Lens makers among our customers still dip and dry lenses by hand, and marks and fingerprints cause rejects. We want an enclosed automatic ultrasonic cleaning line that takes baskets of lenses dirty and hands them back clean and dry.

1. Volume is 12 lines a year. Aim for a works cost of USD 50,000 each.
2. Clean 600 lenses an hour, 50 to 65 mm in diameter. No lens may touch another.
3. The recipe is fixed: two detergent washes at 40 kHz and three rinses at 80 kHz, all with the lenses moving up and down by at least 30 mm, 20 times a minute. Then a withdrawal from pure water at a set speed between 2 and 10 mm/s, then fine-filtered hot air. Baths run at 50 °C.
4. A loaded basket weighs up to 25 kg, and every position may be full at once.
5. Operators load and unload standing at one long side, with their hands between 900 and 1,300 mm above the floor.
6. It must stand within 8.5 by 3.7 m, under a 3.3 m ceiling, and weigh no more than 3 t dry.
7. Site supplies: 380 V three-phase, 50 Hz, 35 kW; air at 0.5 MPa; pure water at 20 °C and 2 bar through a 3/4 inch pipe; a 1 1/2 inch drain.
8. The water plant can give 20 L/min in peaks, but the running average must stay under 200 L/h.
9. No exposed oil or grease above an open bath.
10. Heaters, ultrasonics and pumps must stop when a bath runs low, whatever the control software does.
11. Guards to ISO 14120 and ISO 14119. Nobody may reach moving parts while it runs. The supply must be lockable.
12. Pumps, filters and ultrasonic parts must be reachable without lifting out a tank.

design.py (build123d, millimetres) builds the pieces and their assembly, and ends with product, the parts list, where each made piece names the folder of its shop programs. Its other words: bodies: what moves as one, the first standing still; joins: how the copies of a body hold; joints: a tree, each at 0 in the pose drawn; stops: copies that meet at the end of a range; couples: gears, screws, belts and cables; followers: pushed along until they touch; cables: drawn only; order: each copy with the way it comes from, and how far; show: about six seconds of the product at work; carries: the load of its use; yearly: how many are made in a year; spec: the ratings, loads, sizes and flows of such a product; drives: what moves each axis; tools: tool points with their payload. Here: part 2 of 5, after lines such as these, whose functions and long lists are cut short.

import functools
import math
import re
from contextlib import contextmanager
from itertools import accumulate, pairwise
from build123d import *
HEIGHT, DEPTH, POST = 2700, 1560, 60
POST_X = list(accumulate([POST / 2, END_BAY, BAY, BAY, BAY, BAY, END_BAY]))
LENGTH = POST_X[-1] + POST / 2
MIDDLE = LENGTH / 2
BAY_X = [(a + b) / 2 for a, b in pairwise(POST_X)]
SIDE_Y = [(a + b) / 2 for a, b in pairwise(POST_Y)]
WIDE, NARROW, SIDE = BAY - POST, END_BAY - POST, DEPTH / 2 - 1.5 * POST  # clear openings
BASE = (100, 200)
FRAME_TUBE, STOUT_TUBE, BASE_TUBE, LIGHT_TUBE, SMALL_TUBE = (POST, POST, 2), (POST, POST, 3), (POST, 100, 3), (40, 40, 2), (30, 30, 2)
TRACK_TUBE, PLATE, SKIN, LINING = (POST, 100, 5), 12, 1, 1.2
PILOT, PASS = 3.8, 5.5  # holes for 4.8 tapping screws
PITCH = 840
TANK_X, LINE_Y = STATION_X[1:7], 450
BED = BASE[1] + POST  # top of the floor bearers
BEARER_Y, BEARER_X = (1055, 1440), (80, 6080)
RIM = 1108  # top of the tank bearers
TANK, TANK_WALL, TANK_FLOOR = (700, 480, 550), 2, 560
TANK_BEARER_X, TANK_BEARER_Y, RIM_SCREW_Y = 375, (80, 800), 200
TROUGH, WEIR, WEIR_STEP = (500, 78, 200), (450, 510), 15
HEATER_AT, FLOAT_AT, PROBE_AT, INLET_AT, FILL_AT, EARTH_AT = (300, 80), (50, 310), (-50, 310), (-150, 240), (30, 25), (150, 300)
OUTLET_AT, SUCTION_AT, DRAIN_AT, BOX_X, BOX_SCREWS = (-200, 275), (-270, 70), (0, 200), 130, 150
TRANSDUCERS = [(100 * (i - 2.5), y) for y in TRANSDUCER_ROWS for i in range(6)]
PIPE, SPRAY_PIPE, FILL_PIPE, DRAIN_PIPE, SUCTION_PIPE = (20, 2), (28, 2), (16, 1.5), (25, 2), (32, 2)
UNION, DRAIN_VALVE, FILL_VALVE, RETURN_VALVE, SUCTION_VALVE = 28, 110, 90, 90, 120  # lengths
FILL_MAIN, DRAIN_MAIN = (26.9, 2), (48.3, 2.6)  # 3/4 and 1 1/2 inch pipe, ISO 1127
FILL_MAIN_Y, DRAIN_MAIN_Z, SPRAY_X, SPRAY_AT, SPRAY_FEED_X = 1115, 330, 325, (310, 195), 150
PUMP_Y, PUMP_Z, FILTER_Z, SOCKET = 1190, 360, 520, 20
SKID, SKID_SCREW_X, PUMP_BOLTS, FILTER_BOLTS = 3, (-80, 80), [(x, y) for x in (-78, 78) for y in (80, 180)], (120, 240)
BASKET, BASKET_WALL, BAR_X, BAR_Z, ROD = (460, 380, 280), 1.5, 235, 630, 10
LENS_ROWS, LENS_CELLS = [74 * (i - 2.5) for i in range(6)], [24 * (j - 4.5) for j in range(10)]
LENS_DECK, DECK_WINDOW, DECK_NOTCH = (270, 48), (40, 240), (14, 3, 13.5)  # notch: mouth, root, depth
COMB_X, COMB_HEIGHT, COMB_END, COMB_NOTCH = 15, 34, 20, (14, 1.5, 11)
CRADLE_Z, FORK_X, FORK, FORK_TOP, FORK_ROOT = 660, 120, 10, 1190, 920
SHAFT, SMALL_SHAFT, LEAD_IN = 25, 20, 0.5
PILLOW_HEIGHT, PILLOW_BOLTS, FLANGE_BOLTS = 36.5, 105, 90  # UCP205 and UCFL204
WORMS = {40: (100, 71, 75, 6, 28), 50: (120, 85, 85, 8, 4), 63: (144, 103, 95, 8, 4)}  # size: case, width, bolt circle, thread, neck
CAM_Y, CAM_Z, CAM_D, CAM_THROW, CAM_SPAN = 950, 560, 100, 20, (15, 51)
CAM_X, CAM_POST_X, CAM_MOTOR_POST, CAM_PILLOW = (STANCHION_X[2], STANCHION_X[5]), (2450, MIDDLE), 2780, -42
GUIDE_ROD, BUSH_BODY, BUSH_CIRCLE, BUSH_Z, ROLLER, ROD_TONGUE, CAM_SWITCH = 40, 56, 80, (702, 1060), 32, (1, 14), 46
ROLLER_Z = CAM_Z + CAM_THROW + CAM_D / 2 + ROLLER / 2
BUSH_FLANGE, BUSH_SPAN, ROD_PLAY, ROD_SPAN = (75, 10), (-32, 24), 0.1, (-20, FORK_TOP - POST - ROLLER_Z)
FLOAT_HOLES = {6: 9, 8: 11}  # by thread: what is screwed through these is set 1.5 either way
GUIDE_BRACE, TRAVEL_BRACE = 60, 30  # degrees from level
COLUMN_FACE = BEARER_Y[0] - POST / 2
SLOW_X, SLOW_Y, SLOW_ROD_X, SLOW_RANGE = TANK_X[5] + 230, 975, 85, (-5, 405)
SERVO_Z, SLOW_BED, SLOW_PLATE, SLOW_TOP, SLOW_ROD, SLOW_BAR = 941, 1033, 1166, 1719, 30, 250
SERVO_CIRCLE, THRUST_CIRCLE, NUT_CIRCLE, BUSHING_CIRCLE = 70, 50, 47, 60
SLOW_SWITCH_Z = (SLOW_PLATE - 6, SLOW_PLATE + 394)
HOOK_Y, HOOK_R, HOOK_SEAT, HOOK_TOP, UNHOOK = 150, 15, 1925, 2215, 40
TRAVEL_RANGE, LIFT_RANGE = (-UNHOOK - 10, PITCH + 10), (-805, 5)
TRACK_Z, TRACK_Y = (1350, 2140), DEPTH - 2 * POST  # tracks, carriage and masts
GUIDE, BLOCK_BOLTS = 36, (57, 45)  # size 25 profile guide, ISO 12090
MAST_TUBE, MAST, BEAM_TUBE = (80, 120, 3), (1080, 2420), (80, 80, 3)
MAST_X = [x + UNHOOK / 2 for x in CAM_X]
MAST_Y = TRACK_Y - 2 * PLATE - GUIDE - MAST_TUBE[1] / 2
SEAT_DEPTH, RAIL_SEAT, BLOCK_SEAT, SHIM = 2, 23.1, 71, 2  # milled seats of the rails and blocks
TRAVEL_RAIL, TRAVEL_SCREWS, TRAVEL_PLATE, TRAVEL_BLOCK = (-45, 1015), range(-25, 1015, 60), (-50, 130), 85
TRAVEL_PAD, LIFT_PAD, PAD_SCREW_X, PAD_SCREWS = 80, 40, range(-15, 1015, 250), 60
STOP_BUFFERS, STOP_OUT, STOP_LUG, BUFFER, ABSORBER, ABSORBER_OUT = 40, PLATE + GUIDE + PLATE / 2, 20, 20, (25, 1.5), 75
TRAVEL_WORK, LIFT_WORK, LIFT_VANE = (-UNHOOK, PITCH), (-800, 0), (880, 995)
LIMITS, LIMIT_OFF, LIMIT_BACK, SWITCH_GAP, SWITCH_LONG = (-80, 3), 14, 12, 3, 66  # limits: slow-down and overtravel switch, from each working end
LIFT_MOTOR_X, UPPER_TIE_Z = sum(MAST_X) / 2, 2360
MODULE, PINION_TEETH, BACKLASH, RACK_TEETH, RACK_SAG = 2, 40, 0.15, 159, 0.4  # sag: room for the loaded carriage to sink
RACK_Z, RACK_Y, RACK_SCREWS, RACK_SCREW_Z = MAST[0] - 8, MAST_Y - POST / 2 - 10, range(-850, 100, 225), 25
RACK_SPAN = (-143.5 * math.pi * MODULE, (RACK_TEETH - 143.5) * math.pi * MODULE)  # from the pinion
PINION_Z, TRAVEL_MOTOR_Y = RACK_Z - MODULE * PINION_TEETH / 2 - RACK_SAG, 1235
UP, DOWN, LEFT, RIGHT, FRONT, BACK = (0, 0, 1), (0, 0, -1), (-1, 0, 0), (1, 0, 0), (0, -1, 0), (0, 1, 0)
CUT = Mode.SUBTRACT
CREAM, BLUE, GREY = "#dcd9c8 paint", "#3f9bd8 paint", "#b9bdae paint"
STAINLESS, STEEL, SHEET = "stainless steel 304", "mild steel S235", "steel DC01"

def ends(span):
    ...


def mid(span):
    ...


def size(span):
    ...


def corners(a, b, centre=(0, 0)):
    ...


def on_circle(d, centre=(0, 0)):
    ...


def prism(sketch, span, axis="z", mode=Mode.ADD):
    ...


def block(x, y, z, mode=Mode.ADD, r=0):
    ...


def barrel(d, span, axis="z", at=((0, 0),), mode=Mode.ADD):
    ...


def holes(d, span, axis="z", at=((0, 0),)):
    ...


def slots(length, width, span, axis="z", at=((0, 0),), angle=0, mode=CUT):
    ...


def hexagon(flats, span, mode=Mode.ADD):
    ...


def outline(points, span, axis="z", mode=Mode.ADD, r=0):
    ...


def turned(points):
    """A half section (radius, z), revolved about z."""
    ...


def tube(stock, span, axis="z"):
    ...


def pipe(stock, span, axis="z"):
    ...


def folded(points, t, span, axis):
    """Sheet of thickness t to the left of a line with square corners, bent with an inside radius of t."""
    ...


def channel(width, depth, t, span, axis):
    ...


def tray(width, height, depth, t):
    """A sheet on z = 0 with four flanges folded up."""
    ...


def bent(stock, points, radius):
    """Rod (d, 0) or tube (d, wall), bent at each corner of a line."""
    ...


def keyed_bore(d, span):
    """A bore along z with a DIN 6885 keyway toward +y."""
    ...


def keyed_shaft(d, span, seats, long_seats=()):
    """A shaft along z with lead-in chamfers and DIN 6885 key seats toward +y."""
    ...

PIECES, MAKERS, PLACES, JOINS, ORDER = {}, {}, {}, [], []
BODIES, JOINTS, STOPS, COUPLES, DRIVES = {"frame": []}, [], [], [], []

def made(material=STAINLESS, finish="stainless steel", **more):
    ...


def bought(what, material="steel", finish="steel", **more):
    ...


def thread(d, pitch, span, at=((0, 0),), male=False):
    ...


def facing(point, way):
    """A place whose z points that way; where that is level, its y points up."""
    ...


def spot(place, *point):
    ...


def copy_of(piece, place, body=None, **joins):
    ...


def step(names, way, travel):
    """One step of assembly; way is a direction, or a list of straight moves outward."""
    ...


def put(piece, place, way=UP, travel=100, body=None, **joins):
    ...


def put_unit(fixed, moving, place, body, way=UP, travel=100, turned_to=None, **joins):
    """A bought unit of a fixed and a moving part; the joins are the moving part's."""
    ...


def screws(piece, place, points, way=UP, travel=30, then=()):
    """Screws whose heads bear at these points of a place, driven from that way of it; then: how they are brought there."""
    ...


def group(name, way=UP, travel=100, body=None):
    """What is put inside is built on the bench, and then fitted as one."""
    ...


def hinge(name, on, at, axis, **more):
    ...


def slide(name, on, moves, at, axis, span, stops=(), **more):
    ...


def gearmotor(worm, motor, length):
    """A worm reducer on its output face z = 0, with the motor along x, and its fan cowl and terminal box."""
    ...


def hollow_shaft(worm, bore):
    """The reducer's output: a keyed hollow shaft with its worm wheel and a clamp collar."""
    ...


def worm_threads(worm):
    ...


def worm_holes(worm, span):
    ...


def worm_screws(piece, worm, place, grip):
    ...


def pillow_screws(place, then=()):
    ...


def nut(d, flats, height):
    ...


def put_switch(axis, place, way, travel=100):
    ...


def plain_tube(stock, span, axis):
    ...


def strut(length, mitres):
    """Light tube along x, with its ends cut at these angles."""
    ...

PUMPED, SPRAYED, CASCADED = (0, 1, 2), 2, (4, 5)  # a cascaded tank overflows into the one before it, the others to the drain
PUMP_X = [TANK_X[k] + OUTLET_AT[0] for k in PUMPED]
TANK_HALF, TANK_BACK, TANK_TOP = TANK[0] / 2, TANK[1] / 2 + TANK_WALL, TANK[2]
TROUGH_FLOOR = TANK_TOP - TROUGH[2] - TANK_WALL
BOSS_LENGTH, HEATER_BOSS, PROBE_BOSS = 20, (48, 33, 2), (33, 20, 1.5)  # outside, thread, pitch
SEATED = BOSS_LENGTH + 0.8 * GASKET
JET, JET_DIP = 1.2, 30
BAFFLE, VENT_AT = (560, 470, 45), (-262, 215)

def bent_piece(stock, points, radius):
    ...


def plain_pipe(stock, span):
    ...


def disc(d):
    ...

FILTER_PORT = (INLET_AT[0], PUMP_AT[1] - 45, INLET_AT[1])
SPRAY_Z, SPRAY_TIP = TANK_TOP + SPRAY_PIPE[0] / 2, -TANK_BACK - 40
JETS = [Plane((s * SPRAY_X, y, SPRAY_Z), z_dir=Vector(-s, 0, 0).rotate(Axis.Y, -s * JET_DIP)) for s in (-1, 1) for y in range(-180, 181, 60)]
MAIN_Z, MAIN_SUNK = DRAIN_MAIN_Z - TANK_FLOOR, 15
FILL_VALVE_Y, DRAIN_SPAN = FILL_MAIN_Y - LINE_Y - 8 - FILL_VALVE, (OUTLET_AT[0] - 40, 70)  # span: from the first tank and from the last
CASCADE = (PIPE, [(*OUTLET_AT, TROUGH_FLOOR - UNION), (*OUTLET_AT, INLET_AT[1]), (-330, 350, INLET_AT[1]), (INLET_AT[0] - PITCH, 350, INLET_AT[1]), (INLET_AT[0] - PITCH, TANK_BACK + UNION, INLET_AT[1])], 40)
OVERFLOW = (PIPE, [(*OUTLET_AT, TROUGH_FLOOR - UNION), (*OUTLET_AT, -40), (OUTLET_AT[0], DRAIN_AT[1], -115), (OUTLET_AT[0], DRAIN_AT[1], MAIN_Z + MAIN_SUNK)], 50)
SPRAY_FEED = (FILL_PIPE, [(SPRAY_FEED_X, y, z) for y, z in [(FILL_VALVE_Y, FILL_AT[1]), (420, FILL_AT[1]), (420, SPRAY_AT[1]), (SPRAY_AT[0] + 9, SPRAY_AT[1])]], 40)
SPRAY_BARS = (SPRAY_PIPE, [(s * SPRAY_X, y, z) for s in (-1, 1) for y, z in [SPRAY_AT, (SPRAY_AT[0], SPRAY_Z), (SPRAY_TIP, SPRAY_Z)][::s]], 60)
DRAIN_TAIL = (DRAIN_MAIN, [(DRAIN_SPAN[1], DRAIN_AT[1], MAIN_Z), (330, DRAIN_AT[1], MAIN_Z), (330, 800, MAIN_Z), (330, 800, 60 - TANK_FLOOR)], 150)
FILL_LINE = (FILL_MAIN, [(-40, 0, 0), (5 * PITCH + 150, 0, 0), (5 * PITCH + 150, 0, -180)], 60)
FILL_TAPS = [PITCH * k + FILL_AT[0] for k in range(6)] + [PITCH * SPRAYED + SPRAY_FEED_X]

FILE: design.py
@made()
def make_cascade_pipe():
    return bent_piece(*CASCADE)


@made()
def make_overflow_pipe():
    return bent_piece(*OVERFLOW)


@made()
def make_spray_feed():
    return bent_piece(*SPRAY_FEED)


@made()
def make_spray_bars():
    with BuildPart() as p:
        bent(*SPRAY_BARS)
        with Locations(*JETS):
            Cylinder(JET / 2, SPRAY_PIPE[0], align=(Align.CENTER, Align.CENTER, Align.MIN), mode=CUT)
        holes(FILL_PIPE[0], (SPRAY_AT[0], SPRAY_AT[0] + 20), "y", [(SPRAY_FEED_X, SPRAY_AT[1])])
    return p.part


@made()
def make_drain_tail():
    return bent_piece(*DRAIN_TAIL)


@made()
def make_drain_main():
    with BuildPart() as p:
        pipe(DRAIN_MAIN, (DRAIN_SPAN[0], 5 * PITCH + DRAIN_SPAN[1]), "x")
        holes(DRAIN_PIPE[0], (0, 30), at=[(PITCH * k, 0) for k in range(6)])
        holes(PIPE[0], (0, 30), at=[(PITCH * k + OUTLET_AT[0], 0) for k in range(CASCADED[0])])
    return p.part


@made()
def make_fill_main():
    with BuildPart() as p:
        bent(*FILL_LINE)
        holes(FILL_PIPE[0], (-20, 0), "y", [(x, 0) for x in FILL_TAPS])
    return p.part


@made()
def make_drain_branch():
    return plain_pipe(DRAIN_PIPE, (MAIN_SUNK, -MAIN_Z - TANK_WALL - DRAIN_VALVE))


@made()
def make_fill_pipe():
    return plain_pipe(FILL_PIPE, (UNION, FILL_VALVE_Y - TANK_BACK))


@made()
def make_riser():
    return plain_pipe(PIPE, (100 - SOCKET, FILTER_Z - PUMP_Z + SOCKET))


@made()
def make_return_pipe():
    return plain_pipe(PIPE, (UNION, FILTER_PORT[1] - RETURN_VALVE - TANK_BACK))


@made()
def make_pipe_cap():
    return disc(SPRAY_PIPE[0])


@made()
def make_main_cap():
    return disc(48)


def ball_valve(stock, length, lever):
    d = stock[0]
    with BuildPart() as p:
        barrel(d, (0, length))
        block(1.8 * d, 1.8 * d, (0.3 * length, 0.7 * length), r=6)
        barrel(10, (0, 1.6 * d), "y", [(0, length / 2)])
        slots(80, 16, (1.6 * d, 1.6 * d + 3), "y", [(32 * math.cos(math.radians(lever)), length / 2 + 32 * math.sin(math.radians(lever)))], lever, Mode.ADD)
        holes(d - 2 * stock[1], (0, length))
        if not lever:
            barrel(d, (0.4 * length, 0.6 * length))  # the ball, shut
    return p.part


@bought("three-piece ball valve DN20 with weld ends, shut", STAINLESS, "stainless steel", grams=650)
def make_drain_valve():
    return ball_valve(DRAIN_PIPE, DRAIN_VALVE, 0)


@bought("three-piece ball valve DN12 with weld ends, shut", STAINLESS, "stainless steel", grams=350)
def make_fill_valve():
    return ball_valve(FILL_PIPE, FILL_VALVE, 0)


@bought("three-piece ball valve DN12 with weld ends and a 2 L/min flow limiter, open", STAINLESS, "stainless steel", grams=350)
def make_cascade_valve():
    return ball_valve(FILL_PIPE, FILL_VALVE, 90)


@bought("three-piece ball valve DN25 with tube ends, open", STAINLESS, "stainless steel", grams=1000)
def make_suction_valve():
    return ball_valve(SUCTION_PIPE, SUCTION_VALVE, 90)


@bought("three-piece ball valve DN15 with tube ends, open", STAINLESS, "stainless steel", grams=450)
def make_return_valve():
    return ball_valve(PIPE, RETURN_VALVE, 90)


@bought("solenoid water valve DN12 with weld ends, normally shut, 24 V 8 W", STAINLESS, "stainless steel", grams=500)
def make_spray_valve():
    with BuildPart() as p:
        barrel(FILL_PIPE[0], (0, FILL_VALVE))
        block(32, 32, (0.25 * FILL_VALVE, 0.75 * FILL_VALVE), r=6)
        barrel(30, (0, 60), "y", [(0, FILL_VALVE / 2)])
        holes(FILL_PIPE[0] - 2 * FILL_PIPE[1], (0, FILL_VALVE))
    return p.part


def union(stock):
    # Every pipe but the spray feed parts from its tank at one of these, the drain at its three-piece valve; both halves, the seal and the nut are one piece
    with BuildPart() as p:
        barrel(stock[0], (0, UNION))
        hexagon(stock[0] + 14, (8, UNION - 6))
        holes(stock[0] - 2 * stock[1], (0, UNION))
    return p.part


@bought("flat-seat union with weld ends for tube 16", STAINLESS, "stainless steel")
def make_fill_union():
    return union(FILL_PIPE)


@bought("flat-seat union with weld ends for tube 20", STAINLESS, "stainless steel")
def make_union():
    return union(PIPE)


@bought("flat-seat union with weld ends for tube 32", STAINLESS, "stainless steel")
def make_suction_union():
    return union(SUCTION_PIPE)


RISER_X = INLET_AT[0] - OUTLET_AT[0]
SKID_WALL, PUMP_PAD, PUMP_FOOT = RISER_X + 55, 8, 5


@bought("stainless centrifugal pump 380 V 370 W, 40 L/min at 2 bar, on rubber feet, with 32 and 20 mm compression ports", STAINLESS, "#3a62a0 paint", grams=8500)
def make_pump():
    foot = BED + SKID + PUMP_PAD - PUMP_Z
    with BuildPart() as p:
        barrel(150, 60, "y")
        barrel(46, (-60, 0), "y")
        barrel(32, (0, 100), at=[(RISER_X, 0)])
        barrel(120, (30, 240), "y")
        block(70, (90, 170), (foot, 95), r=6)
        block(176, (65, 195), (foot, foot + PUMP_FOOT), r=6)
        holes(SUCTION_PIPE[0], (-60, -40), "y")
        holes(PIPE[0], (100 - SOCKET, 100), at=[(RISER_X, 0)])
        holes(SUCTION_PIPE[0] - 2 * SUCTION_PIPE[1], (-40, 0), "y")
        holes(16, (0, 100), at=[(RISER_X, 0)])
        holes(124, 24, "y")
        holes(6.6, (foot, foot + PUMP_FOOT), at=PUMP_BOLTS)
    return p.part


@bought("10 inch cartridge filter housing, 1 micron, with gauge and 20 mm compression ports", STAINLESS, "stainless steel", grams=3200,
        threads=[{"male": False, "d": 6, "pitch": 1, "from": [55, 0, z], "to": [44, 0, z]} for z in FILTER_BOLTS])
def make_filter():
    port = [(0, TANK_FLOOR + INLET_AT[1] - FILTER_Z)]
    with BuildPart() as p:
        turned([(0, 0), (16, 0), (16, 28), (45, 40), (45, 310), (52, 310), (52, 326), (30, 340), (7, 344), (7, 370), (0, 370)])
        barrel(63, 26, "y", [(0, 395)])
        barrel(32, (-45 - SOCKET, 0), "y", port)
        barrel(20, (0, 55), "x", [(0, z) for z in FILTER_BOLTS])
        holes(84, (44, 305))
        holes(16, (0, 50))
        holes(PIPE[0], (0, SOCKET))
        holes(16, (-70, 0), "y", port)
        holes(PIPE[0], (-70, -45), "y", port)
        holes(6, (44, 55), "x", [(0, z) for z in FILTER_BOLTS])
    return p.part


SKID_SCREWS = [(x, y - PUMP_Y) for x in SKID_SCREW_X for y in BEARER_Y]


@made()
def make_pump_skid():
    with BuildPart() as p:
        block((-95, SKID_WALL - 8), (BEARER_Y[0] - 20 - PUMP_Y, BEARER_Y[1] + 20 - PUMP_Y), (0, SKID), r=4)
        folded([(0, 0), (SKID_WALL + SKID, 0), (SKID_WALL + SKID, FILTER_Z - BED + 270)], SKID, 100, "y")
        holes(PASS, 8, at=SKID_SCREWS)
        holes(6.6, (SKID_WALL, SKID_WALL + SKID), "x", [(0, FILTER_Z - BED + z) for z in FILTER_BOLTS])
    return p.part


@made()
def make_pump_pad():
    with BuildPart() as p:
        plate(24, (65, 195), PUMP_PAD)
        holes(6, 30, at=[(0, y) for _, y in PUMP_BOLTS[:2]])
    return p.part


@made()
def make_drip_pan():
    with BuildPart() as p:
        tray(WIDE + 34, 670, 35, LINING)
    return p.part


def tank_at(k):
    return Pos(TANK_X[k], LINE_Y, TANK_FLOOR)


def port(k, at, out=0):
    return tank_at(k) * facing((at[0], TANK_BACK + out, at[1]), BACK)


def fit_drain():
    for k in range(1, 5):
        put("Drip pan", Pos(BAY_X[k], SIDE_Y[0], BASE[1]), RIGHT, LENGTH - POST_X[k], rests=[f"Base cross-{k + 1}", f"Base cross-{k + 2}"])
    with group("drain main", RIGHT, LENGTH - TANK_X[0] + 100):
        main = put("Drain main", tank_at(0) * Pos(*DRAIN_AT, MAIN_Z))
        put("Main cap", tank_at(0) * facing((DRAIN_SPAN[0], DRAIN_AT[1], MAIN_Z), LEFT), LEFT, weld=main)
        for k in range(CASCADED[0]):
            put("Overflow pipe", tank_at(k), weld=main)
    put("Drain tail", tank_at(5), [(0, 0, 220), (0, -1400, 0)], weld=main)


UNIONS = {}


def fit_tank(k):
    here = tank_at(k)
    with group(f"tank {k + 1}", UP, HEIGHT - 480):
        floor = put("Tank floor", here)
        rear = put("Pumped rear wall" if k in PUMPED else "Tank rear wall", here, BACK, weld=floor)
        put("Tank left wall", here, LEFT, weld=[floor, rear])
        put("Tank right wall", here, RIGHT, weld=[floor, rear])
        trough = put("Trough", here * Pos(0, TANK_BACK, TROUGH_FLOOR), BACK, weld=rear)
        for s in (-1, 1):
            put("Trough end", here * Pos(s * (TROUGH[0] + TANK_WALL) / 2, TANK_BACK, TROUGH_FLOOR), BACK, weld=[rear, trough])
        for piece, at in (("Heater boss", HEATER_AT), ("Probe boss", FLOAT_AT), ("Probe boss", PROBE_AT)):
            put(piece, port(k, at), BACK, weld=rear)
        put("Earth stud", port(k, EARTH_AT), BACK, weld=rear)
        UNIONS[k, OUTLET_AT] = put("Union", here * facing((*OUTLET_AT, TROUGH_FLOOR), DOWN), DOWN, 30, weld=trough)
        for piece, at in [("Fill union", FILL_AT), ("Union" if k < 5 else "Probe boss", INLET_AT)] + [("Suction union", SUCTION_AT)] * (k in PUMPED):
            UNIONS[k, at] = put(piece, port(k, at), BACK, weld=rear)
        if k == SPRAYED:
            bars = put("Spray bars", here, BACK, 650, weld=floor)
            for x in (-SPRAY_X, SPRAY_X):
                put("Pipe cap", here * facing((x, SPRAY_TIP, SPRAY_Z), FRONT), weld=bars)
        if k == 5:
            baffle = put("Slow pull baffle", here * facing((0, 0, BAFFLE[2]), DOWN), UP, 600, weld=floor)
            put("Vent pipe", here * Pos(*VENT_AT, BAFFLE[2]), UP, 600, weld=baffle)
        if k in CASCADED:
            put("Weir strip", here * Pos(0, TANK[1] / 2, WEIR[0] + WEIR_STEP * (CASCADED.index(k) + 1)), UP, 150, weld=rear)
        else:
            JOINS.append([f"Overflow pipe-{k + 1}", UNIONS[k, OUTLET_AT], "weld"])
        for x, y in TRANSDUCERS if k < 5 else ():
            under = here * facing((x, y, -TANK_WALL), DOWN)
            put("Transducer stud", under, DOWN, 20, weld=floor)
        for x, y in TRANSDUCERS if k < 5 else ():
            put("Wash transducer" if k < 2 else "Rinse transducer", here * facing((x, y, -TANK_WALL), DOWN), DOWN, 60, glue=floor)
    screws("Sheet screw", here, [(x, y, TANK_TOP) for x, y in corners(2 * TANK_BEARER_X, 2 * RIM_SCREW_Y)])
    box = Pos(TANK_X[k] + BOX_X, TANK_BEARER_Y[1], RIM - 40)
    put("Terminal box", box, [(0, 70, 0), (0, 0, 200)])
    screws("Sheet screw", box, [(x, 0, -3) for x in ends(BOX_SCREWS)], DOWN, 20, [(0, 80, 0)])
    for piece, at in [("Heater" if k < 5 else "Feed heater", HEATER_AT), ("Float switch", FLOAT_AT), ("Temperature probe", PROBE_AT)] + [("Resistivity cell", INLET_AT)] * (k == 5):
        put("Heater gasket" if at == HEATER_AT else "Probe gasket", port(k, at, BOSS_LENGTH), BACK)
        put(piece, port(k, at, SEATED), BACK, 450 if at == HEATER_AT else 200)
    if k in CASCADED:
        put("Cascade pipe", here, [(0, 6, 0), (0, 0, -420), (0, -600, 0), (BAY_X[k - 1] - TANK_X[k] + 600, 0, 0), (0, -300, 0)], weld=[UNIONS[k, OUTLET_AT], UNIONS[k - 1, INLET_AT]])
    if k in PUMPED:
        put("Suction pipe", here, BACK, 900, weld=UNIONS[k, SUCTION_AT])


def fit_pipes():
    pipes = []
    for k in range(6):
        branch = put("Drain branch", tank_at(k) * Pos(*DRAIN_AT, MAIN_Z), [(0, 0, 15), (100, 0, 0), (0, -700, 0)], weld="Drain main-1")
        put("Drain valve", tank_at(k) * facing((*DRAIN_AT, -TANK_WALL), DOWN), [(120, 0, 0), (0, 0, -70), (0, -750, 0)], weld=[branch, f"Tank floor-{k + 1}"])
        pipes.append(put("Fill pipe", port(k, FILL_AT), [(0, 10, 0), (-90, 0, 0), (0, 900, 0)], weld=UNIONS[k, FILL_AT]))
    pipes.append(put("Spray feed", tank_at(SPRAYED), BACK, 900, weld="Spray bars-1"))
    with group("fill main", [(0, 75, 0), (LENGTH - TANK_X[0] + 100, 0, 0)]):
        start = Pos(TANK_X[0], FILL_MAIN_Y, TANK_FLOOR + FILL_AT[1])
        main = put("Fill main", start)
        put("Pipe cap", start * facing(FILL_LINE[1][0], LEFT), LEFT, weld=main)
        for valve, x, feed in zip(["Fill valve"] * 5 + ["Cascade valve", "Spray valve"], FILL_TAPS, pipes):
            put(valve, tank_at(0) * facing((x, FILL_VALVE_Y, FILL_AT[1]), BACK), FRONT, weld=[main, feed])
    for n, (k, x) in enumerate(zip(PUMPED, PUMP_X), 1):
        bed = Pos(x, PUMP_Y, BED)
        with group(f"pump skid {n}", BACK, 900):
            skid = put("Pump skid", bed)
            for u, _ in PUMP_BOLTS[::2]:
                put("Pump pad", bed * Pos(u, 0, SKID + PUMP_PAD), weld=skid)
            pump = put("Pump", Pos(x, PUMP_Y, PUMP_Z))
            put("Suction valve", facing((x, PUMP_Y - 40, PUMP_Z), FRONT), FRONT, crimp=pump, weld=f"Suction pipe-{n}")
            screws("Screw M6x12", bed, [(u, v, SKID + PUMP_PAD + PUMP_FOOT) for u, v in PUMP_BOLTS])
            riser = put("Riser", Pos(x + RISER_X, PUMP_Y, PUMP_Z), crimp=pump)
            housing = put("Filter", Pos(x + RISER_X, PUMP_Y, FILTER_Z), UP, 300, crimp=riser)
            screws("Screw M6x12", bed, [(SKID_WALL + SKID, 0, FILTER_Z - BED + z) for z in FILTER_BOLTS], RIGHT)
            valve = put("Return valve", tank_at(k) * facing(FILTER_PORT, FRONT), FRONT, crimp=housing)
            put("Return pipe", port(k, INLET_AT), FRONT, weld=[valve, UNIONS[k, INLET_AT]])
        screws("Sheet screw", bed, [(u, v, SKID) for u, v in SKID_SCREWS], UP, 40)


# ---------------------------------------------------------------- Baskets

def mesh(across, up, z=0):
    return [(60 * (i - (across - 1) / 2), z + 60 * (j - (up - 1) / 2)) for i in range(across) for j in range(up)]


@made()
def make_basket_body():
    with BuildPart() as p:
        channel(BASKET[1], BASKET[2], BASKET_WALL, BASKET[0] - 2 * BASKET_WALL, "x")
        with BuildSketch() as windows:
            with GridLocations(224, 118, 2, 3):
                RectangleRounded(210, 104, 10)
        prism(windows.sketch, 6, mode=CUT)
        holes(50, BASKET[1], "y", mesh(7, 4, BASKET[2] / 2))
    return p.part


@made()
def make_basket_end():
    with BuildPart() as p:
        block(BASKET_WALL, BASKET[1], (0, BASKET[2]))
        holes(50, 6, "x", mesh(4, 4, BASKET[2] / 2))
        slots(2 * (BASKET[2] - 30), 36, 6, "x", [(y, BASKET[2]) for y in (-HOOK_Y, HOOK_Y)], 90)  # the hooks pass here at the raised slow pull
    return p.part


BAIL = ((ROD, 0), [(0, -182, 120), (0, -182, BAR_Z), (0, 182, BAR_Z), (0, 182, 120)], 20)


@made()
def make_bail():
    return bent_piece(*BAIL)


def notched(edge, notch, s):
    """Points (along, across) of an edge with a V-notch, toward s, for each lens."""
    mouth, root, depth = notch
    return [(y + u / 2, edge + s * v) for y in LENS_CELLS for u, v in ((-mouth, 0), (-root, depth), (root, depth), (mouth, 0))]


@made(finish="dark green paint")
def make_lens_rack():
    """Open frame for 60 lenses of 50 to 65 mm. Each stands on two combs, and two of these notches hold its rim at mid-height."""
    with BuildPart() as p:
        channel(LENS_DECK[0], LENS_DECK[1] - COMB_END, BASKET_WALL, BASKET[0] - 8, "x")
        for x in LENS_ROWS:
            sides = [[(-DECK_WINDOW[1] / 2, edge), *notched(edge, DECK_NOTCH, s), (DECK_WINDOW[1] / 2, edge)][::s] for edge, s in zip(ends(DECK_WINDOW[0]), (-1, 1))]
            outline([(x + u, y) for side in sides for y, u in side], 6, mode=CUT)
    return p.part


@made(finish="dark green paint")
def make_lens_comb():
    half = LENS_DECK[0] / 2 - BASKET_WALL
    with BuildPart() as p:
        block(BASKET_WALL, BASKET[1] - 8, (0, COMB_END))
        outline([(-half, 0), (half, 0), (half, COMB_HEIGHT), *notched(COMB_HEIGHT, COMB_NOTCH, -1)[::-1], (-half, COMB_HEIGHT)], BASKET_WALL, "x")
    return p.part


COMBS = []


def fit_basket(name, x, z, body):
    here = Pos(x, LINE_Y, z)
    with group(name, UP, HEIGHT - z, body):
        shell = put("Basket body", here)
        for s in (-1, 1):
            end = put("Basket end", here * Pos(s * (BASKET[0] - BASKET_WALL) / 2, 0), (s, 0, 0), weld=shell)
            put("Bail", here * Pos(s * BAR_X, 0), (s, 0, 0), weld=end)
        with group(f"rack of {name}", UP, 650):
            rack = put("Lens rack", here * facing((0, 0, LENS_DECK[1] + BASKET_WALL), DOWN))
            COMBS.append([copy_of("Lens comb", here * Pos(x + u, 0, BASKET_WALL), weld=rack) for x in LENS_ROWS for u in (-COMB_X, COMB_X)])
            step(COMBS[-1], DOWN, 40)
        JOINS.extend([comb, shell, "rests"] for comb in (COMBS[-1][0], COMBS[-1][-1]))
    return shell


# ---------------------------------------------------------------- Oscillation: two cams lift a beam with five cradles

def plate(x, y, thick=PLATE):
    """A plate whose upper face is z = 0."""
    block(x, y, (-thick, 0), r=3)


@made(STEEL, CREAM)
def make_guide_column():
    return plain_tube(STOUT_TUBE, (0, BUSH_Z[1] + 15 - BED), "z")


GUIDE_STRUT = ((size(BEARER_Y) - POST / 2) / math.cos(math.radians(GUIDE_BRACE)), (GUIDE_BRACE - 90, GUIDE_BRACE))


@made(STEEL, CREAM)
def make_guide_brace():
    return strut(*GUIDE_STRUT)


@made(STEEL, CREAM)
def make_short_column():
    return plain_tube(STOUT_TUBE, (0, CAM_Z + 80 - BED), "z")


@made(STEEL, CREAM)
def make_bush_shelf():
    with BuildPart() as p:
        plate(124, (-42, COLUMN_FACE - CAM_Y))
        holes(BUSH_BODY + 4, 30)
        holes(8, 30, at=on_circle(BUSH_CIRCLE))
        holes(12, 30, at=[(CAM_SWITCH, 0)])
    return p.part


# The four bushes find their places on the rods, and are then screwed tight.
@bought("self-aligning flanged linear plain bearing, bore 40, with self-lubricating PTFE liner and wipers", "aluminium", "aluminium", grams=260)
def make_guide_bush():
    with BuildPart() as p:
        block(BUSH_FLANGE[0], BUSH_FLANGE[0], (0, BUSH_FLANGE[1]), r=6)
        barrel(BUSH_BODY, BUSH_SPAN)
        holes(GUIDE_ROD, BUSH_SPAN)
        holes(FLOAT_HOLES[8], 30, at=on_circle(BUSH_CIRCLE))
    return p.part


@made(STEEL, CREAM)
def make_bearing_shelf():
    with BuildPart() as p:
        plate((-70, 10), (-75, COLUMN_FACE - CAM_Y))
        holes(10, 30, at=[(CAM_PILLOW, y) for y in ends(PILLOW_BOLTS)])
    return p.part


@made(STEEL, CREAM)
def make_cam_motor_plate():
    with BuildPart() as p:
        plate((CAM_Y - BEARER_Y[0] - 18, 43), 140)
        worm_holes(63, 30)
        block((0, 80), 44, 30, CUT)  # the shaft comes in from the front
    return p.part


CAM_MOTOR_X = CAM_MOTOR_POST - POST / 2 - PLATE
CAM_KEYS = [mid(CAM_SPAN), CAM_MOTOR_X - 50 - CAM_X[0], size(CAM_X) + mid(CAM_SPAN)]
CAM_SCREW = CAM_SPAN[1] - 9


@made("steel C45", "steel")
def make_camshaft():
    with BuildPart() as p:
        keyed_shaft(SHAFT, (-65, size(CAM_X) + 55), CAM_KEYS)
    return p.part


@made("steel C45", "blackened steel")
def make_cam():
    with BuildPart() as p:
        barrel(CAM_D, CAM_SPAN, at=[(0, CAM_THROW)])
        keyed_bore(SHAFT, CAM_SPAN)
        holes(8, (-40, 0), "y", [(0, CAM_SCREW)])
    return p.part


CAM_MOTOR = "worm-geared motor size 63, 60:1, 380 V 750 W, 1400 rpm, hollow shaft with clamp collar"


@bought(CAM_MOTOR, "aluminium", "#3a62a0 paint", grams=15500, threads=worm_threads(63))
def make_cam_gearmotor():
    return gearmotor(63, 160, 260)


@bought(CAM_MOTOR)
def make_cam_gear_output():
    return hollow_shaft(63, SHAFT)


ROD_FLAT_SPAN = (ROD_SPAN[0], 20)


@made()
def make_guide_rod():
    r, (foot, top) = (GUIDE_ROD - ROD_PLAY) / 2, ROD_SPAN
    with BuildPart() as p:
        turned([(0, foot), (r - 1, foot), (r, foot + 1), (r, top), (0, top)])
        for side in ((-30, ROD_TONGUE[0]), (ROD_TONGUE[1], 30)):
            block(side, 50, ROD_FLAT_SPAN, CUT)
        holes(12, 50, "x")  # H7, for the plain shank of a KR32
    return p.part


@bought("cam follower KR32, sealed", grams=50, threads=thread(12, 1.5, (-12, -25), male=True))
def make_roller_stud():
    with BuildPart() as p:
        turned([(0, -25), (6, -25), (6, 0), (11, 0), (11, 15), (0, 15)])
        hexagon(6, (9, 15), CUT)
    return p.part


@bought("cam follower KR32, sealed", grams=50)
def make_roller():
    return plain_pipe((ROLLER, 5), (1, 15))


@bought("lock nut M12x1.5", STAINLESS, "stainless steel", threads=thread(12, 1.5, (0, 10)))
def make_roller_nut():
    return nut(12, 18, 10)


@made()
def make_cradle_beam():
    return plain_tube(STOUT_TUBE, 4 * PITCH + 2 * FORK_X + 40, "x")


CRADLE_TIE_Y, CRADLE_TIE_Z = -165, -14
CRADLE_TIE = ((ROD, 0), [(s * (BASKET[0] / 2 + u), 0, z) for s in (-1, 1) for u, z in [(3, CRADLE_TIE_Z), (20, 45)][::s]], 15)


@made()
def make_cradle_fork():
    half, top, root = BASKET[1] / 2 + 3, FORK_TOP - CRADLE_Z, FORK_ROOT - LINE_Y
    with BuildPart() as p:
        outline([(-half - 24, -28), (half + 37, -28), (half + 37, top - 28), (root - 40, top - 28), (root - 10, top - 48), (root, top - 48), (root, top), (half + 8, top), (half + 8, 30), (half, 0), (-half, 0), (-half - 12, 30), (-half - 24, 30)], FORK, "x", r=1.5)
        slots(ROD - 2 * CRADLE_TIE_Z, ROD + 0.2, FORK, "x", [(CRADLE_TIE_Y, 0)], 90)
    return p.part


@made()
def make_cradle_tie():
    """Its flared ends centre the basket under the hooks."""
    return bent_piece(*CRADLE_TIE)


def fit_cradle(x, on):
    forks = [put("Cradle fork", Pos(x + u, LINE_Y, CRADLE_Z), FRONT, weld=root) for u, root in zip((-FORK_X, FORK_X), on)]
    put("Cradle tie", Pos(x, LINE_Y + CRADLE_TIE_Y, CRADLE_Z), weld=forks)


def weld_cam_stands():
    for x in (*CAM_X, *CAM_POST_X):
        column = put("Guide column" if x in CAM_X else "Short column", Pos(x, BEARER_Y[0], BED), weld="Floor bearer-1")
        put("Bearing shelf", Pos(x, CAM_Y, CAM_Z - PILLOW_HEIGHT), weld=column)
        if x in CAM_X:
            put("Guide brace", facing((x, BEARER_Y[1], BED), LEFT) * Rot(Z=GUIDE_BRACE), RIGHT, weld=[column, "Floor bearer-2"])
            for z in BUSH_Z:
                put("Bush shelf", Pos(x, CAM_Y, z), weld=column)
    column = put("Short column", Pos(CAM_MOTOR_POST, BEARER_Y[0], BED), weld="Floor bearer-1")
    put("Cam motor plate", facing((CAM_MOTOR_X, CAM_Y, CAM_Z), LEFT), weld=column)


def fit_set_screw(hub, bore, z):
    screws("Set screw", hub, [(0, -bore / 2 - 12, z)], FRONT)


def fit_oscillation():
    for x, z in corners(CAM_X, BUSH_Z):
        put("Guide bush", Pos(x, CAM_Y, z), [(0, 0, 50), (120, 0, 0)])
        screws("Washer screw M8x25", Pos(x, CAM_Y, z + BUSH_FLANGE[1]), on_circle(BUSH_CIRCLE))
    on_shaft = lambda x, way=RIGHT: facing((x, CAM_Y, CAM_Z), way)
    with group("camshaft", [(-130, 0, 0), (0, -57, 0), (0, 0, HEIGHT - 480)]):
        shaft = put("Camshaft", on_shaft(CAM_X[0]), body="camshaft")
        put("Key", on_shaft(CAM_X[0] + CAM_KEYS[1]), body="camshaft")
        motor = put_unit("Cam gearmotor", "Cam gear output", on_shaft(CAM_MOTOR_X, LEFT) * Rot(Z=90), "camshaft", LEFT, 1100, on_shaft(CAM_MOTOR_X, LEFT), clamp=shaft)
        for x in (*CAM_POST_X, *CAM_X):
            way = LEFT if x < CAM_MOTOR_X else RIGHT
            if x != CAM_X[0]:
                put_unit("Pillow block", "Pillow ring", on_shaft(x + CAM_PILLOW), "camshaft", way, 1100, clamp=shaft)
            if x in CAM_X:
                put("Key", on_shaft(x + CAM_KEYS[0]), body="camshaft")
                put("Cam", on_shaft(x), way, 200, "camshaft")
                put("Set screw", on_shaft(x) * facing((0, -SHAFT / 2 - 12, CAM_SCREW), FRONT), DOWN, 30, "camshaft")
        put_unit("Pillow block", "Pillow ring", on_shaft(CAM_X[0] + CAM_PILLOW), "camshaft", LEFT, clamp=shaft)
    for x in (*CAM_X, *CAM_POST_X):
        pillow_screws(on_shaft(x + CAM_PILLOW), [(-60, 0, 0)])
    worm_screws("Screw M8x25", 63, on_shaft(CAM_MOTOR_X, LEFT), PLATE)
    with group("cradle beam", UP, HEIGHT - 600, "cradles"):
        beam = put("Cradle beam", Pos(TANK_X[2], CAM_Y, FORK_TOP - POST / 2))
        for x in CAM_X:
            put("Guide rod", Pos(x, CAM_Y, ROLLER_Z), DOWN, weld=beam)
        for x in TANK_X[:5]:
            fit_cradle(x, [beam, beam])
    slide("oscillation", "frame", "cradles", (CAM_X[0], CAM_Y, mid(BUSH_Z)), UP, (-2 * CAM_THROW, 0))
    for x, name in zip(CAM_X, ("left roller", "right roller")):
        place = facing((x + ROD_TONGUE[1], CAM_Y, ROLLER_Z), RIGHT)
        step([copy_of("Roller stud", place, "cradles"), copy_of("Roller", place, name)], RIGHT, 100)
        put("Roller nut", facing((x + ROD_TONGUE[0], CAM_Y, ROLLER_Z), LEFT), LEFT, body="cradles")
        hinge(name, "cradles", spot(place, 0, 0, 8), RIGHT)
    put("Switch nut", facing((CAM_X[0] + CAM_SWITCH, CAM_Y, BUSH_Z[0] - PLATE), DOWN), RIGHT)
    put_switch("camshaft", Pos(CAM_X[0] + CAM_SWITCH, CAM_Y, BUSH_Z[0] - 2), [(0, 0, 80), (60, 0, 0)])
    hinge("camshaft", "frame", (CAM_MOTOR_X, CAM_Y, CAM_Z), RIGHT)
    DRIVES.append({"joint": "camshaft", "by": motor, "rated": 140, "peak": 190, "speed": 140})


# ---------------------------------------------------------------- Slow pull: a servo and ball screw raise the last cradle

SLOW_RODS = [(-SLOW_ROD_X, 0), (SLOW_ROD_X, 0)]
NUT_SCREWS = on_circle(NUT_CIRCLE) + [(x, 0) for x in ends(NUT_CIRCLE)]
SLOW_BACK, SLOW_CAP_SCREWS = COLUMN_FACE - SLOW_Y, [(-15, 0), (15, 0)]


@made(STEEL, CREAM)
def make_slow_pull_column():
    with BuildPart() as p:
        tube(STOUT_TUBE, (0, SLOW_TOP - PLATE - BED))
        holes(12, (-30, -20), "y", [(0, z - BED) for z in SLOW_SWITCH_Z])
        holes(22, (20, 30), "y", [(0, z - BED) for z in SLOW_SWITCH_Z])
    return p.part


@made(STEEL, CREAM)
def make_column_cap():
    with BuildPart() as p:
        plate(POST, POST)
        holes(8, 30, at=SLOW_CAP_SCREWS)
    return p.part


@made(STEEL, CREAM)
def make_servo_shelf():
    with BuildPart() as p:
        plate(80, (-40, SLOW_BACK), 8)
        holes(50.4, 30)
        holes(5.5, 30, at=on_circle(SERVO_CIRCLE))
    return p.part


@made(STEEL, CREAM)
def make_slow_pull_bed():
    with BuildPart() as p:
        plate(240, (-40, SLOW_BACK))
        holes(40.4, 30)
        holes(5, 30, at=on_circle(THRUST_CIRCLE))
        holes(9, 30, at=SLOW_RODS)
    return p.part


@made(STEEL, CREAM)
def make_slow_pull_head():
    with BuildPart() as p:
        plate(240, (-30, SLOW_BACK + POST))
        holes(9, 30, at=SLOW_RODS + [(x, BEARER_Y[0] - SLOW_Y) for x, _ in SLOW_CAP_SCREWS])
    return p.part


@made("hardened shaft steel", "chrome")
def make_slow_pull_rod():
    length = SLOW_TOP - SLOW_BED
    with BuildPart() as p:
        barrel(SLOW_ROD, (0, length))
        holes(8, (0, 18))
        holes(8, (length - 18, length))
    return p.part


@made("rubber NBR", "black rubber")
def make_stop_ring():
    return plain_pipe((45, 7), (0, 15))


@made()
def make_slow_pull_slide():
    with BuildPart() as p:
        plate(240, (FORK_ROOT + 10 - SLOW_Y, 40))
        holes(36.4, 30)
        holes(45.6, 30, at=SLOW_RODS)
        holes(6, 30, at=NUT_SCREWS + [at for rod in SLOW_RODS for at in on_circle(BUSHING_CIRCLE, rod)])
    return p.part


@made()
def make_slow_pull_bar():
    with BuildPart() as p:
        block(SLOW_BAR, (0, 10), (-60, 0))
    return p.part


# The yoke reaches under the last arm to the far fork, so that the arm can come down while the cradle is up.
YOKE_X, YOKE_DEPTH = (TANK_X[5] - SLOW_X - FORK_X, -(SLOW_BAR + LIGHT_TUBE[0]) / 2), 175


@made()
def make_yoke_leg():
    return plain_tube(LIGHT_TUBE, (-YOKE_DEPTH, 0), "z")


@made()
def make_yoke_tie():
    return plain_tube(LIGHT_TUBE, size(YOKE_X) + LIGHT_TUBE[0], "x")


@bought("flanged linear ball bushing LMF30LUU, sealed", grams=800)
def make_ball_bushing():
    with BuildPart() as p:
        turned([(SLOW_ROD / 2, 10), (37, 10), (37, 0), (22.5, 0), (22.5, -113), (SLOW_ROD / 2, -113)])
        holes(6.6, 24, at=on_circle(BUSHING_CIRCLE))
    return p.part


BALL_SCREW = "ball screw SFU2005 x 610 with machined end"


@bought(BALL_SCREW, grams=1350, threads=thread(15, 1, (-16, -32), male=True))
def make_ball_screw():
    with BuildPart() as p:
        turned([(0, -58), (6, -58), (6, -32), (7.5, -32), (7.5, 15), (10, 15), (10, 552), (0, 552)])
    return p.part


@bought(BALL_SCREW, grams=330)
def make_ball_nut():
    with BuildPart() as p:
        turned([(10, 10), (29, 10), (29, 0), (18, 0), (18, -41), (10, -41)])
        holes(6.6, 24, at=NUT_SCREWS)
    return p.part


THRUST = "fixed-end ball bearing unit FK15"


@bought(THRUST, finish="blackened steel", grams=300)
def make_thrust_housing():
    with BuildPart() as p:
        block(52, 52, (0, 15), r=5)
        barrel(40, (-17, 0))
        holes(24, 40)
        holes(5.5, 40, at=on_circle(THRUST_CIRCLE))
    return p.part


@bought(THRUST, grams=70)
def make_thrust_ring():
    return plain_pipe((24, 4.503), (-19, 15))  # on a k5 journal


@bought("bearing lock nut M15x1", finish="blackened steel", threads=thread(15, 1, (0, 8)))
def make_thrust_nut():
    return nut(15, 20, 8)


SERVO = "AC servo motor 60 mm, 230 V 200 W, 0.64 N m, with encoder and brake"


@bought(SERVO, "aluminium", "black paint", grams=1300, threads=thread(5, 0.8, (0, -10), on_circle(SERVO_CIRCLE)))
def make_servo():
    with BuildPart() as p:
        block(60, 60, (-125, 0), r=4)
        barrel(50, (0, 3))
        block(24, (0, 44), (-110, -80))
        holes(14, (-20, 3))
        holes(5, (-10, 0), at=on_circle(SERVO_CIRCLE))
    return p.part


@bought(SERVO)
def make_servo_shaft():
    with BuildPart() as p:
        barrel(14, (-19, 30))
    return p.part

@bought("clamp coupling 32 x 40, bores 14 and 12", "aluminium", "aluminium", grams=75)
def make_coupling():
    with BuildPart() as p:
        turned([(7, 0), (16, 0), (16, 40), (6, 40), (6, 20), (7, 20)])
    return p.part


def slow_at(z):
    return Pos(SLOW_X, SLOW_Y, z)


def weld_slow_pull_stand():
    column = put("Slow pull column", Pos(SLOW_X, BEARER_Y[0], BED), weld="Floor bearer-1")
    put("Servo shelf", slow_at(SERVO_Z + 8), weld=column)
    put("Slow pull bed", slow_at(SLOW_BED), weld=column)
    put("Column cap", Pos(SLOW_X, BEARER_Y[0], SLOW_TOP), weld=column)


def fit_slow_pull():
    for z in SLOW_SWITCH_Z:
        put_switch("slow pull", facing((SLOW_X, COLUMN_FACE + 59, z), BACK), BACK)
        put("Switch nut", facing((SLOW_X, COLUMN_FACE, z), FRONT), FRONT, 15)
    servo = put_unit("Servo", "Servo shaft", slow_at(SERVO_Z), "pull screw", [(0, 0, -40), (-200, 0, 0)])
    screws("Screw M5x16", slow_at(SERVO_Z + 8), on_circle(SERVO_CIRCLE), UP, 50, [(-200, 0, 0)])
    coupling = put("Coupling", slow_at(SERVO_Z + 12), UP, 120, "pull screw", clamp=servo[1])
    put("Thrust nut", slow_at(SLOW_BED - 27), body="pull screw")
    _, ring = put_unit("Thrust housing", "Thrust ring", slow_at(SLOW_BED), "pull screw")
    screws("Screw M5x25", slow_at(SLOW_BED + 15), on_circle(THRUST_CIRCLE))
    for rod in SLOW_RODS:
        put("Slow pull rod", slow_at(SLOW_BED) * Pos(*rod))
        screws("Screw M8x25", slow_at(SLOW_BED - PLATE), [rod], DOWN, 30, [(0, -80, 0)])
        low = put("Stop ring", slow_at(SLOW_BED) * Pos(*rod), UP, 600, glue="Slow pull bed-1")
    with group("slow pull slide", UP, HEIGHT - 600, "slow pull"):
        table = put("Slow pull slide", slow_at(SLOW_PLATE))
        bar, yoke = put("Slow pull bar", Pos(SLOW_X, FORK_ROOT, FORK_TOP), FRONT, weld=table), Pos(SLOW_X, FORK_ROOT + 20, FORK_TOP)
        tie = put("Yoke tie", yoke * Pos(mid(YOKE_X), 0, -YOKE_DEPTH - 20), DOWN, weld=put("Yoke leg", yoke * Pos(YOKE_X[1], 0), LEFT, weld=bar))
        fit_cradle(TANK_X[5], [put("Yoke leg", yoke * Pos(YOKE_X[0], 0), weld=tie), bar])
        for rod in SLOW_RODS:  # two bushings, flange to flange, take the overhung basket as a couple
            bushings = [put("Ball bushing", slow_at(SLOW_PLATE + z) * facing(rod, way), UP, 150) for z, way in ((0, UP), (20, DOWN))]
            screws("Screw M6x30", slow_at(SLOW_PLATE + 20), on_circle(BUSHING_CIRCLE, rod), UP, 150)
        nut, screw = put_unit("Ball nut", "Ball screw", slow_at(SLOW_PLATE), "pull screw", UP, 250, slow_at(SLOW_BED), press=ring, clamp=coupling)
        screws("Screw M6x20", slow_at(SLOW_PLATE + 10), NUT_SCREWS)
    with group("slow pull head"):
        head = put("Slow pull head", slow_at(SLOW_TOP + PLATE))
        for rod in SLOW_RODS:
            high = put("Stop ring", slow_at(SLOW_TOP - 15) * Pos(*rod), DOWN, glue=head)
    screws("Screw M8x25", slow_at(SLOW_TOP + PLATE), SLOW_RODS + [(x, BEARER_Y[0] - SLOW_Y) for x, _ in SLOW_CAP_SCREWS])
    slide("slow pull", "frame", "slow pull", (SLOW_X + SLOW_ROD_X, SLOW_Y, SLOW_PLATE), UP, SLOW_RANGE, [[bushings[0], low], [bushings[1], high]])
    hinge("pull screw", "frame", (SLOW_X, SLOW_Y, SLOW_BED), UP)
    COUPLES.append({"follows": "pull screw", "drive": "slow pull", "ratio": -360 / 5, "between": [screw, nut], "unit": True})
    DRIVES.append({"joint": "slow pull", "by": servo, "rated": 720, "peak": 2100, "speed": 100, "brake": True})


# ---------------------------------------------------------------- Travel: a carriage with two masts on four rails, driven by rack and pinion
# The frame is too long to machine, so its four milled pads are shimmed and set true. The seats on carriage and beam are milled after welding.

RAIL_Z, PLATE_Z = PLATE + SEAT_DEPTH, 2 * PLATE + GUIDE  # a rail's foot and its plate's far side, from the tube's face


def rail_pad(span, width, at, foot=0):
    """A bar with a milled seat, whose flank lines the rail up."""
    block(span, width, (foot, RAIL_Z + SEAT_DEPTH))
    block(span, RAIL_SEAT, (RAIL_Z, RAIL_Z + SEAT_DEPTH), CUT)
    holes(6, 40, at=[(x, 0) for x in at])


def profile_rail(span, at):
    with BuildPart() as p:
        outline([(s * y, z) for s in (1, -1) for y, z in [(11.5, 0), (11.5, 7), (8.5, 10), (8.5, 13), (11.5, 16), (11.5, 20), (9.5, 22)][::s]], span, "x")
        holes(7, 50, at=[(x, 0) for x in at])
        holes(11, (13, 22), at=[(x, 0) for x in at])
    return p.part


def guide_block():
    with BuildPart() as p:
        block(84, 46, (5.5, GUIDE - 1))
        block(58, 70, (GUIDE - 14, GUIDE))
        outline([(s * y, z) for s in (1, -1) for y, z in [(11.55, 0), (11.55, 7.05), (8.6, 10), (8.6, 13), (11.55, 15.95), (11.55, 22.05)][::s]], 90, "x", CUT)
        holes(8, (GUIDE - 14, GUIDE), at=corners(*BLOCK_BOLTS[::-1]))
    return p.part


TRAVEL_GUIDE, LIFT_GUIDE = "linear guide HGW25CC with wipers, rail 1060", "linear guide HGW25CC with wipers, two blocks, rail 1140"
BLOCK_THREADS = thread(8, 1.25, (GUIDE, GUIDE - 14), corners(*BLOCK_BOLTS[::-1]))


@made(STEEL, "zinc steel")
def make_travel_pad():
    with BuildPart() as p:
        rail_pad(TRAVEL_RAIL, TRAVEL_PAD, TRAVEL_SCREWS, SHIM)
        holes(FLOAT_HOLES[6], 40, at=[(x, y) for x in PAD_SCREW_X for y in ends(PAD_SCREWS)])
    return p.part


@made()
def make_pad_shim():
    with BuildPart() as p:
        block(40, TRAVEL_PAD, (0, SHIM), r=3)
        holes(6.6, 6, at=[(0, y) for y in ends(PAD_SCREWS)])
    return p.part


@bought(TRAVEL_GUIDE, grams=3200)
def make_travel_rail():
    return profile_rail(TRAVEL_RAIL, TRAVEL_SCREWS)


@bought(TRAVEL_GUIDE, grams=590, threads=BLOCK_THREADS)
def make_travel_block():
    return guide_block()


@made(STEEL, CREAM)
def make_stop_lug():
    with BuildPart() as p:
        block(MAST_TUBE[0], (0, STOP_OUT + 16), (-STOP_LUG, 0))
        holes(8, 50, at=[(x, STOP_OUT) for x in ends(STOP_BUFFERS)])
    return p.part


@made(STEEL, CREAM)
def make_absorber_lug():
    with BuildPart() as p:
        block(80, (0, STOP_OUT + 26), (-STOP_LUG, 0))
        holes(ABSORBER[0], 50, at=[(0, STOP_OUT)])
    return p.part


# Two of these at each end take a runaway carriage: 31 J of motion and 39 J from the drive. The plunger is drawn out and fixed
@bought("hydraulic shock absorber M25x1.5, stroke 25, 80 J, with its own end stop", finish="blackened steel", grams=300, threads=thread(*ABSORBER, (-55, ABSORBER_OUT - 25), male=True))
def make_shock_absorber():
    with BuildPart() as p:
        barrel(ABSORBER[0], (-55, ABSORBER_OUT - 25))
        barrel(8, (0, ABSORBER_OUT))
    return p.part


@bought("lock nut M25x1.5", finish="blackened steel", threads=thread(*ABSORBER, (0, 8)))
def make_absorber_nut():
    return nut(ABSORBER[0], 32, 8)


@made(STEEL, CREAM)
def make_switch_bar():
    with BuildPart() as p:
        plate(size(LIMITS) + 2 * LIMIT_OFF, 2 * LIMIT_OFF, 8)
        holes(12, 30, at=[(x, 0) for x in ends(size(LIMITS))])
    return p.part


@bought("rubber buffer 35 x 20 with M8 stud", "rubber", "black rubber", grams=50, threads=thread(8, 1.25, (0, -12), male=True))
def make_buffer():
    with BuildPart() as p:
        barrel(35, (0, BUFFER))
        barrel(8, (-12, 0))
    return p.part


@made(STEEL, CREAM)
def make_travel_plate():
    with BuildPart() as p:
        plate(TRAVEL_PLATE, (-45, TRACK_TUBE[1] / 2 + 2 * LIMIT_OFF))
        block(TRAVEL_PLATE, BLOCK_SEAT, (-PLATE, SEAT_DEPTH - PLATE), CUT)
        holes(9, 30, at=corners(*BLOCK_BOLTS[::-1], (TRAVEL_BLOCK, 0)))
    return p.part


@made(STEEL, CREAM)
def make_mast():
    return plain_tube(MAST_TUBE, (0, size(MAST)), "z")


@made(STEEL, CREAM)
def make_mast_cap():
    with BuildPart() as p:
        plate(90, 150)
        holes(10, 30, at=[(0, y) for y in ends(PILLOW_BOLTS)])
    return p.part


TIE = (MAST_X[0] + MAST_TUBE[0] / 2 - MIDDLE, MAST_X[1] - MAST_TUBE[0] / 2 - MIDDLE)


@made(STEEL, CREAM)
def make_upper_tie():
    return plain_tube(STOUT_TUBE, TIE, "x")


@made(STEEL, CREAM)
def make_lower_tie():
    with BuildPart() as p:
        tube((POST, POST, 6), TIE, "x")
        holes(6, (-30, -20), "y", [(x, RACK_Z + RACK_SCREW_Z - MAST[0] - POST / 2) for x in RACK_SCREWS])
    return p.part


@made("steel C45", "blackened steel")
def make_rack():
    pitch, slope = math.pi * MODULE, math.tan(math.radians(20))
    gap = [(s * (pitch / 4 + BACKLASH / 2 - z * slope), z) for s in (1, -1) for z in (-MODULE, 1.25 * MODULE)[::s]]
    with BuildPart() as p:
        teeth = [(RACK_SPAN[0] + pitch * (k + 0.5) - x, z) for k in range(RACK_TEETH) for x, z in gap]
        outline([(RACK_SPAN[0], 40 - MODULE), (RACK_SPAN[0], -MODULE), *teeth, (RACK_SPAN[1], -MODULE), (RACK_SPAN[1], 40 - MODULE)], 20, "y")
        holes(6.6, 20, "y", [(x, RACK_SCREW_Z) for x in RACK_SCREWS])
    return p.part


PINION_FACE, PINION_HUB, PINION_SCREW = (-12, 12), (50, 44), 20


@made("steel C45", "blackened steel")
def make_pinion():
    r, pressure = MODULE * PINION_TEETH / 2, math.radians(20)
    base, root, tip = r * math.cos(pressure), r - 1.25 * MODULE, r + MODULE
    involute = lambda a: math.tan(a) - a
    half = lambda at: math.degrees((math.pi * MODULE / 4 - BACKLASH / 2) / r + involute(pressure) - involute(math.acos(min(base / at, 1))))
    polar = lambda at, angle: Vector(at, 0).rotate(Axis.Z, angle)
    with BuildPart() as p:
        with BuildSketch(Plane.XY.offset(PINION_FACE[0])):
            with BuildLine():
                for k in range(PINION_TEETH):
                    a, b = 360 * k / PINION_TEETH, 360 * (k + 1) / PINION_TEETH
                    for s in (-1, 1):
                        ThreePointArc(*[polar(at, a + s * half(at)) for at in (root, r, tip)])
                    ThreePointArc(polar(tip, a - half(tip)), polar(tip, a), polar(tip, a + half(tip)))
                    ThreePointArc(polar(root, a + half(root)), polar(root, (a + b) / 2), polar(root, b - half(root)))
            make_face()
        extrude(amount=size(PINION_FACE), dir=UP)
        barrel(PINION_HUB[0], (0, PINION_HUB[1]))
        keyed_bore(SHAFT, 100)
        holes(8, (-30, 0), "y", [(0, PINION_SCREW)])
    return p.part


PINION_KEYS = (8, 90)


@made("steel C45", "steel")
def make_pinion_shaft():
    with BuildPart() as p:
        keyed_shaft(SHAFT, (PINION_FACE[0], 148), PINION_KEYS)
    return p.part


TRAVEL_MOTOR = "worm-geared motor size 50, 15:1, 380 V 370 W, 1400 rpm, with brake and encoder, hollow shaft with clamp collar"


@bought(TRAVEL_MOTOR, "aluminium", "#3a62a0 paint", grams=11000, threads=worm_threads(50))
def make_travel_gearmotor():
    return gearmotor(50, 140, 270)


@bought(TRAVEL_MOTOR)
def make_travel_gear_output():
    return hollow_shaft(50, SHAFT)


@made(STEEL, CREAM)
def make_travel_column():
    return plain_tube(STOUT_TUBE, (0, RACK_Z - 132 - BASE[1]), "z")


TRAVEL_STRUT = (WIDE / math.cos(math.radians(TRAVEL_BRACE)), (TRAVEL_BRACE, TRAVEL_BRACE))


@made(STEEL, CREAM)
def make_travel_brace():
    return strut(*TRAVEL_STRUT)


@made(STEEL, CREAM)
def make_travel_motor_plate():
    with BuildPart() as p:
        plate(100, (-200, 46))
        holes(PINION_HUB[0] + 5, 30)
        holes(FLOAT_HOLES[8], 30, at=on_circle(WORMS[50][2]))  # the mesh is set here, with the beam loaded
    return p.part


LINK_SCREWS, LINK_FLOOR, LINK_MIDDLE, CABLE_LUG = corners(20, 20), 4, 23, 10


@made(STEEL, CREAM)
def make_cable_lug():
    with BuildPart() as p:
        plate(46, (MAST_Y - TRACK_Y - POST, 23), CABLE_LUG)
        holes(6, 30, at=LINK_SCREWS)
    return p.part


@bought("end link with strain relief of an energy chain 25 x 38, radius 100, 900 long", "PA6", "black plastic", grams=25)
def make_energy_chain_end():
    with BuildPart() as p:
        block(46, 46, (0, 36))
        block(46, 38, (LINK_FLOOR, 36), CUT)
        holes(6.6, 10, at=LINK_SCREWS)
    return p.part


# The energy chain lies on the upper track beam, fixed at mid-travel, and is towed by a lug on the upper tie.
TOW_X = LIFT_MOTOR_X - 230
LOOP_ENDS = [(x, TRACK_Y + POST / 2, z + CABLE_LUG) for x, z in ((TOW_X + mid(TRAVEL_RANGE), TRACK_Z[1] + TRACK_TUBE[1] / 2), (TOW_X, UPPER_TIE_Z + POST / 2))]
TRACKS = [facing((x, TRACK_Y, z), FRONT) for x in MAST_X for z in TRACK_Z]
TRAVEL_MOTOR_AT = facing((MIDDLE, TRAVEL_MOTOR_Y, PINION_Z), FRONT)


def stop_places(face, plate_span, span, out):
    """The two lugs on a rail's face whose buffers, standing so far out, end a plate's way."""
    return [face * facing((edge + end + s * out, 0, 0), (-s, 0, 0)) for edge, end, s in zip(plate_span, span, (-1, 1))]


def limit_places(face, side, vane, span):
    """The two bars on a tube's side whose switches look at a plate's back, so that it passes them and cannot strike them."""
    return [face * Pos(edge + end + s * mid(LIMITS), side + math.copysign(LIMIT_OFF, side), -LIMIT_BACK) for edge, end, s in zip(vane, span, (-1, 1))]


TRAVEL_STOPS = [place for face in TRACKS[:2] for place in stop_places(face, TRAVEL_PLATE, TRAVEL_RANGE, ABSORBER_OUT)]
TRAVEL_LIMITS = limit_places(TRACKS[0], TRACK_TUBE[1] / 2, TRAVEL_PLATE, TRAVEL_WORK)


def fit_limits(axis, bars):
    for bar in bars:
        for x in ends(size(LIMITS)):
            put_switch(axis, bar * facing((x, 0, LIMIT_BACK + PLATE + GUIDE - SWITCH_GAP - SWITCH_LONG), DOWN), FRONT, 90)
            put("Switch nut", bar * Pos(x, 0), FRONT, 70)


def weld_travel_stand():
    for n, place in enumerate(TRAVEL_STOPS):
        put("Absorber lug", place, FRONT, weld=f"Track beam-{n // 2 + 1}")
    for place in TRAVEL_LIMITS:
        put("Switch bar", place, weld="Track beam-1")
    put("Cable lug", Pos(*LOOP_ENDS[0]) * Rot(Z=90), weld="Track beam-2")
    y = TRAVEL_MOTOR_Y + PLATE + POST / 2
    column = put("Travel column", Pos(MIDDLE, y, BASE[1]), weld="Base cross-4")
    put("Travel brace", facing((POST_X[4] - POST / 2, y, BASE[1] - 35), BACK) * Rot(Z=TRAVEL_BRACE), FRONT, 60, weld=[column, "Base cross-5"])
    put("Travel motor plate", TRAVEL_MOTOR_AT, FRONT, 30, weld=column)
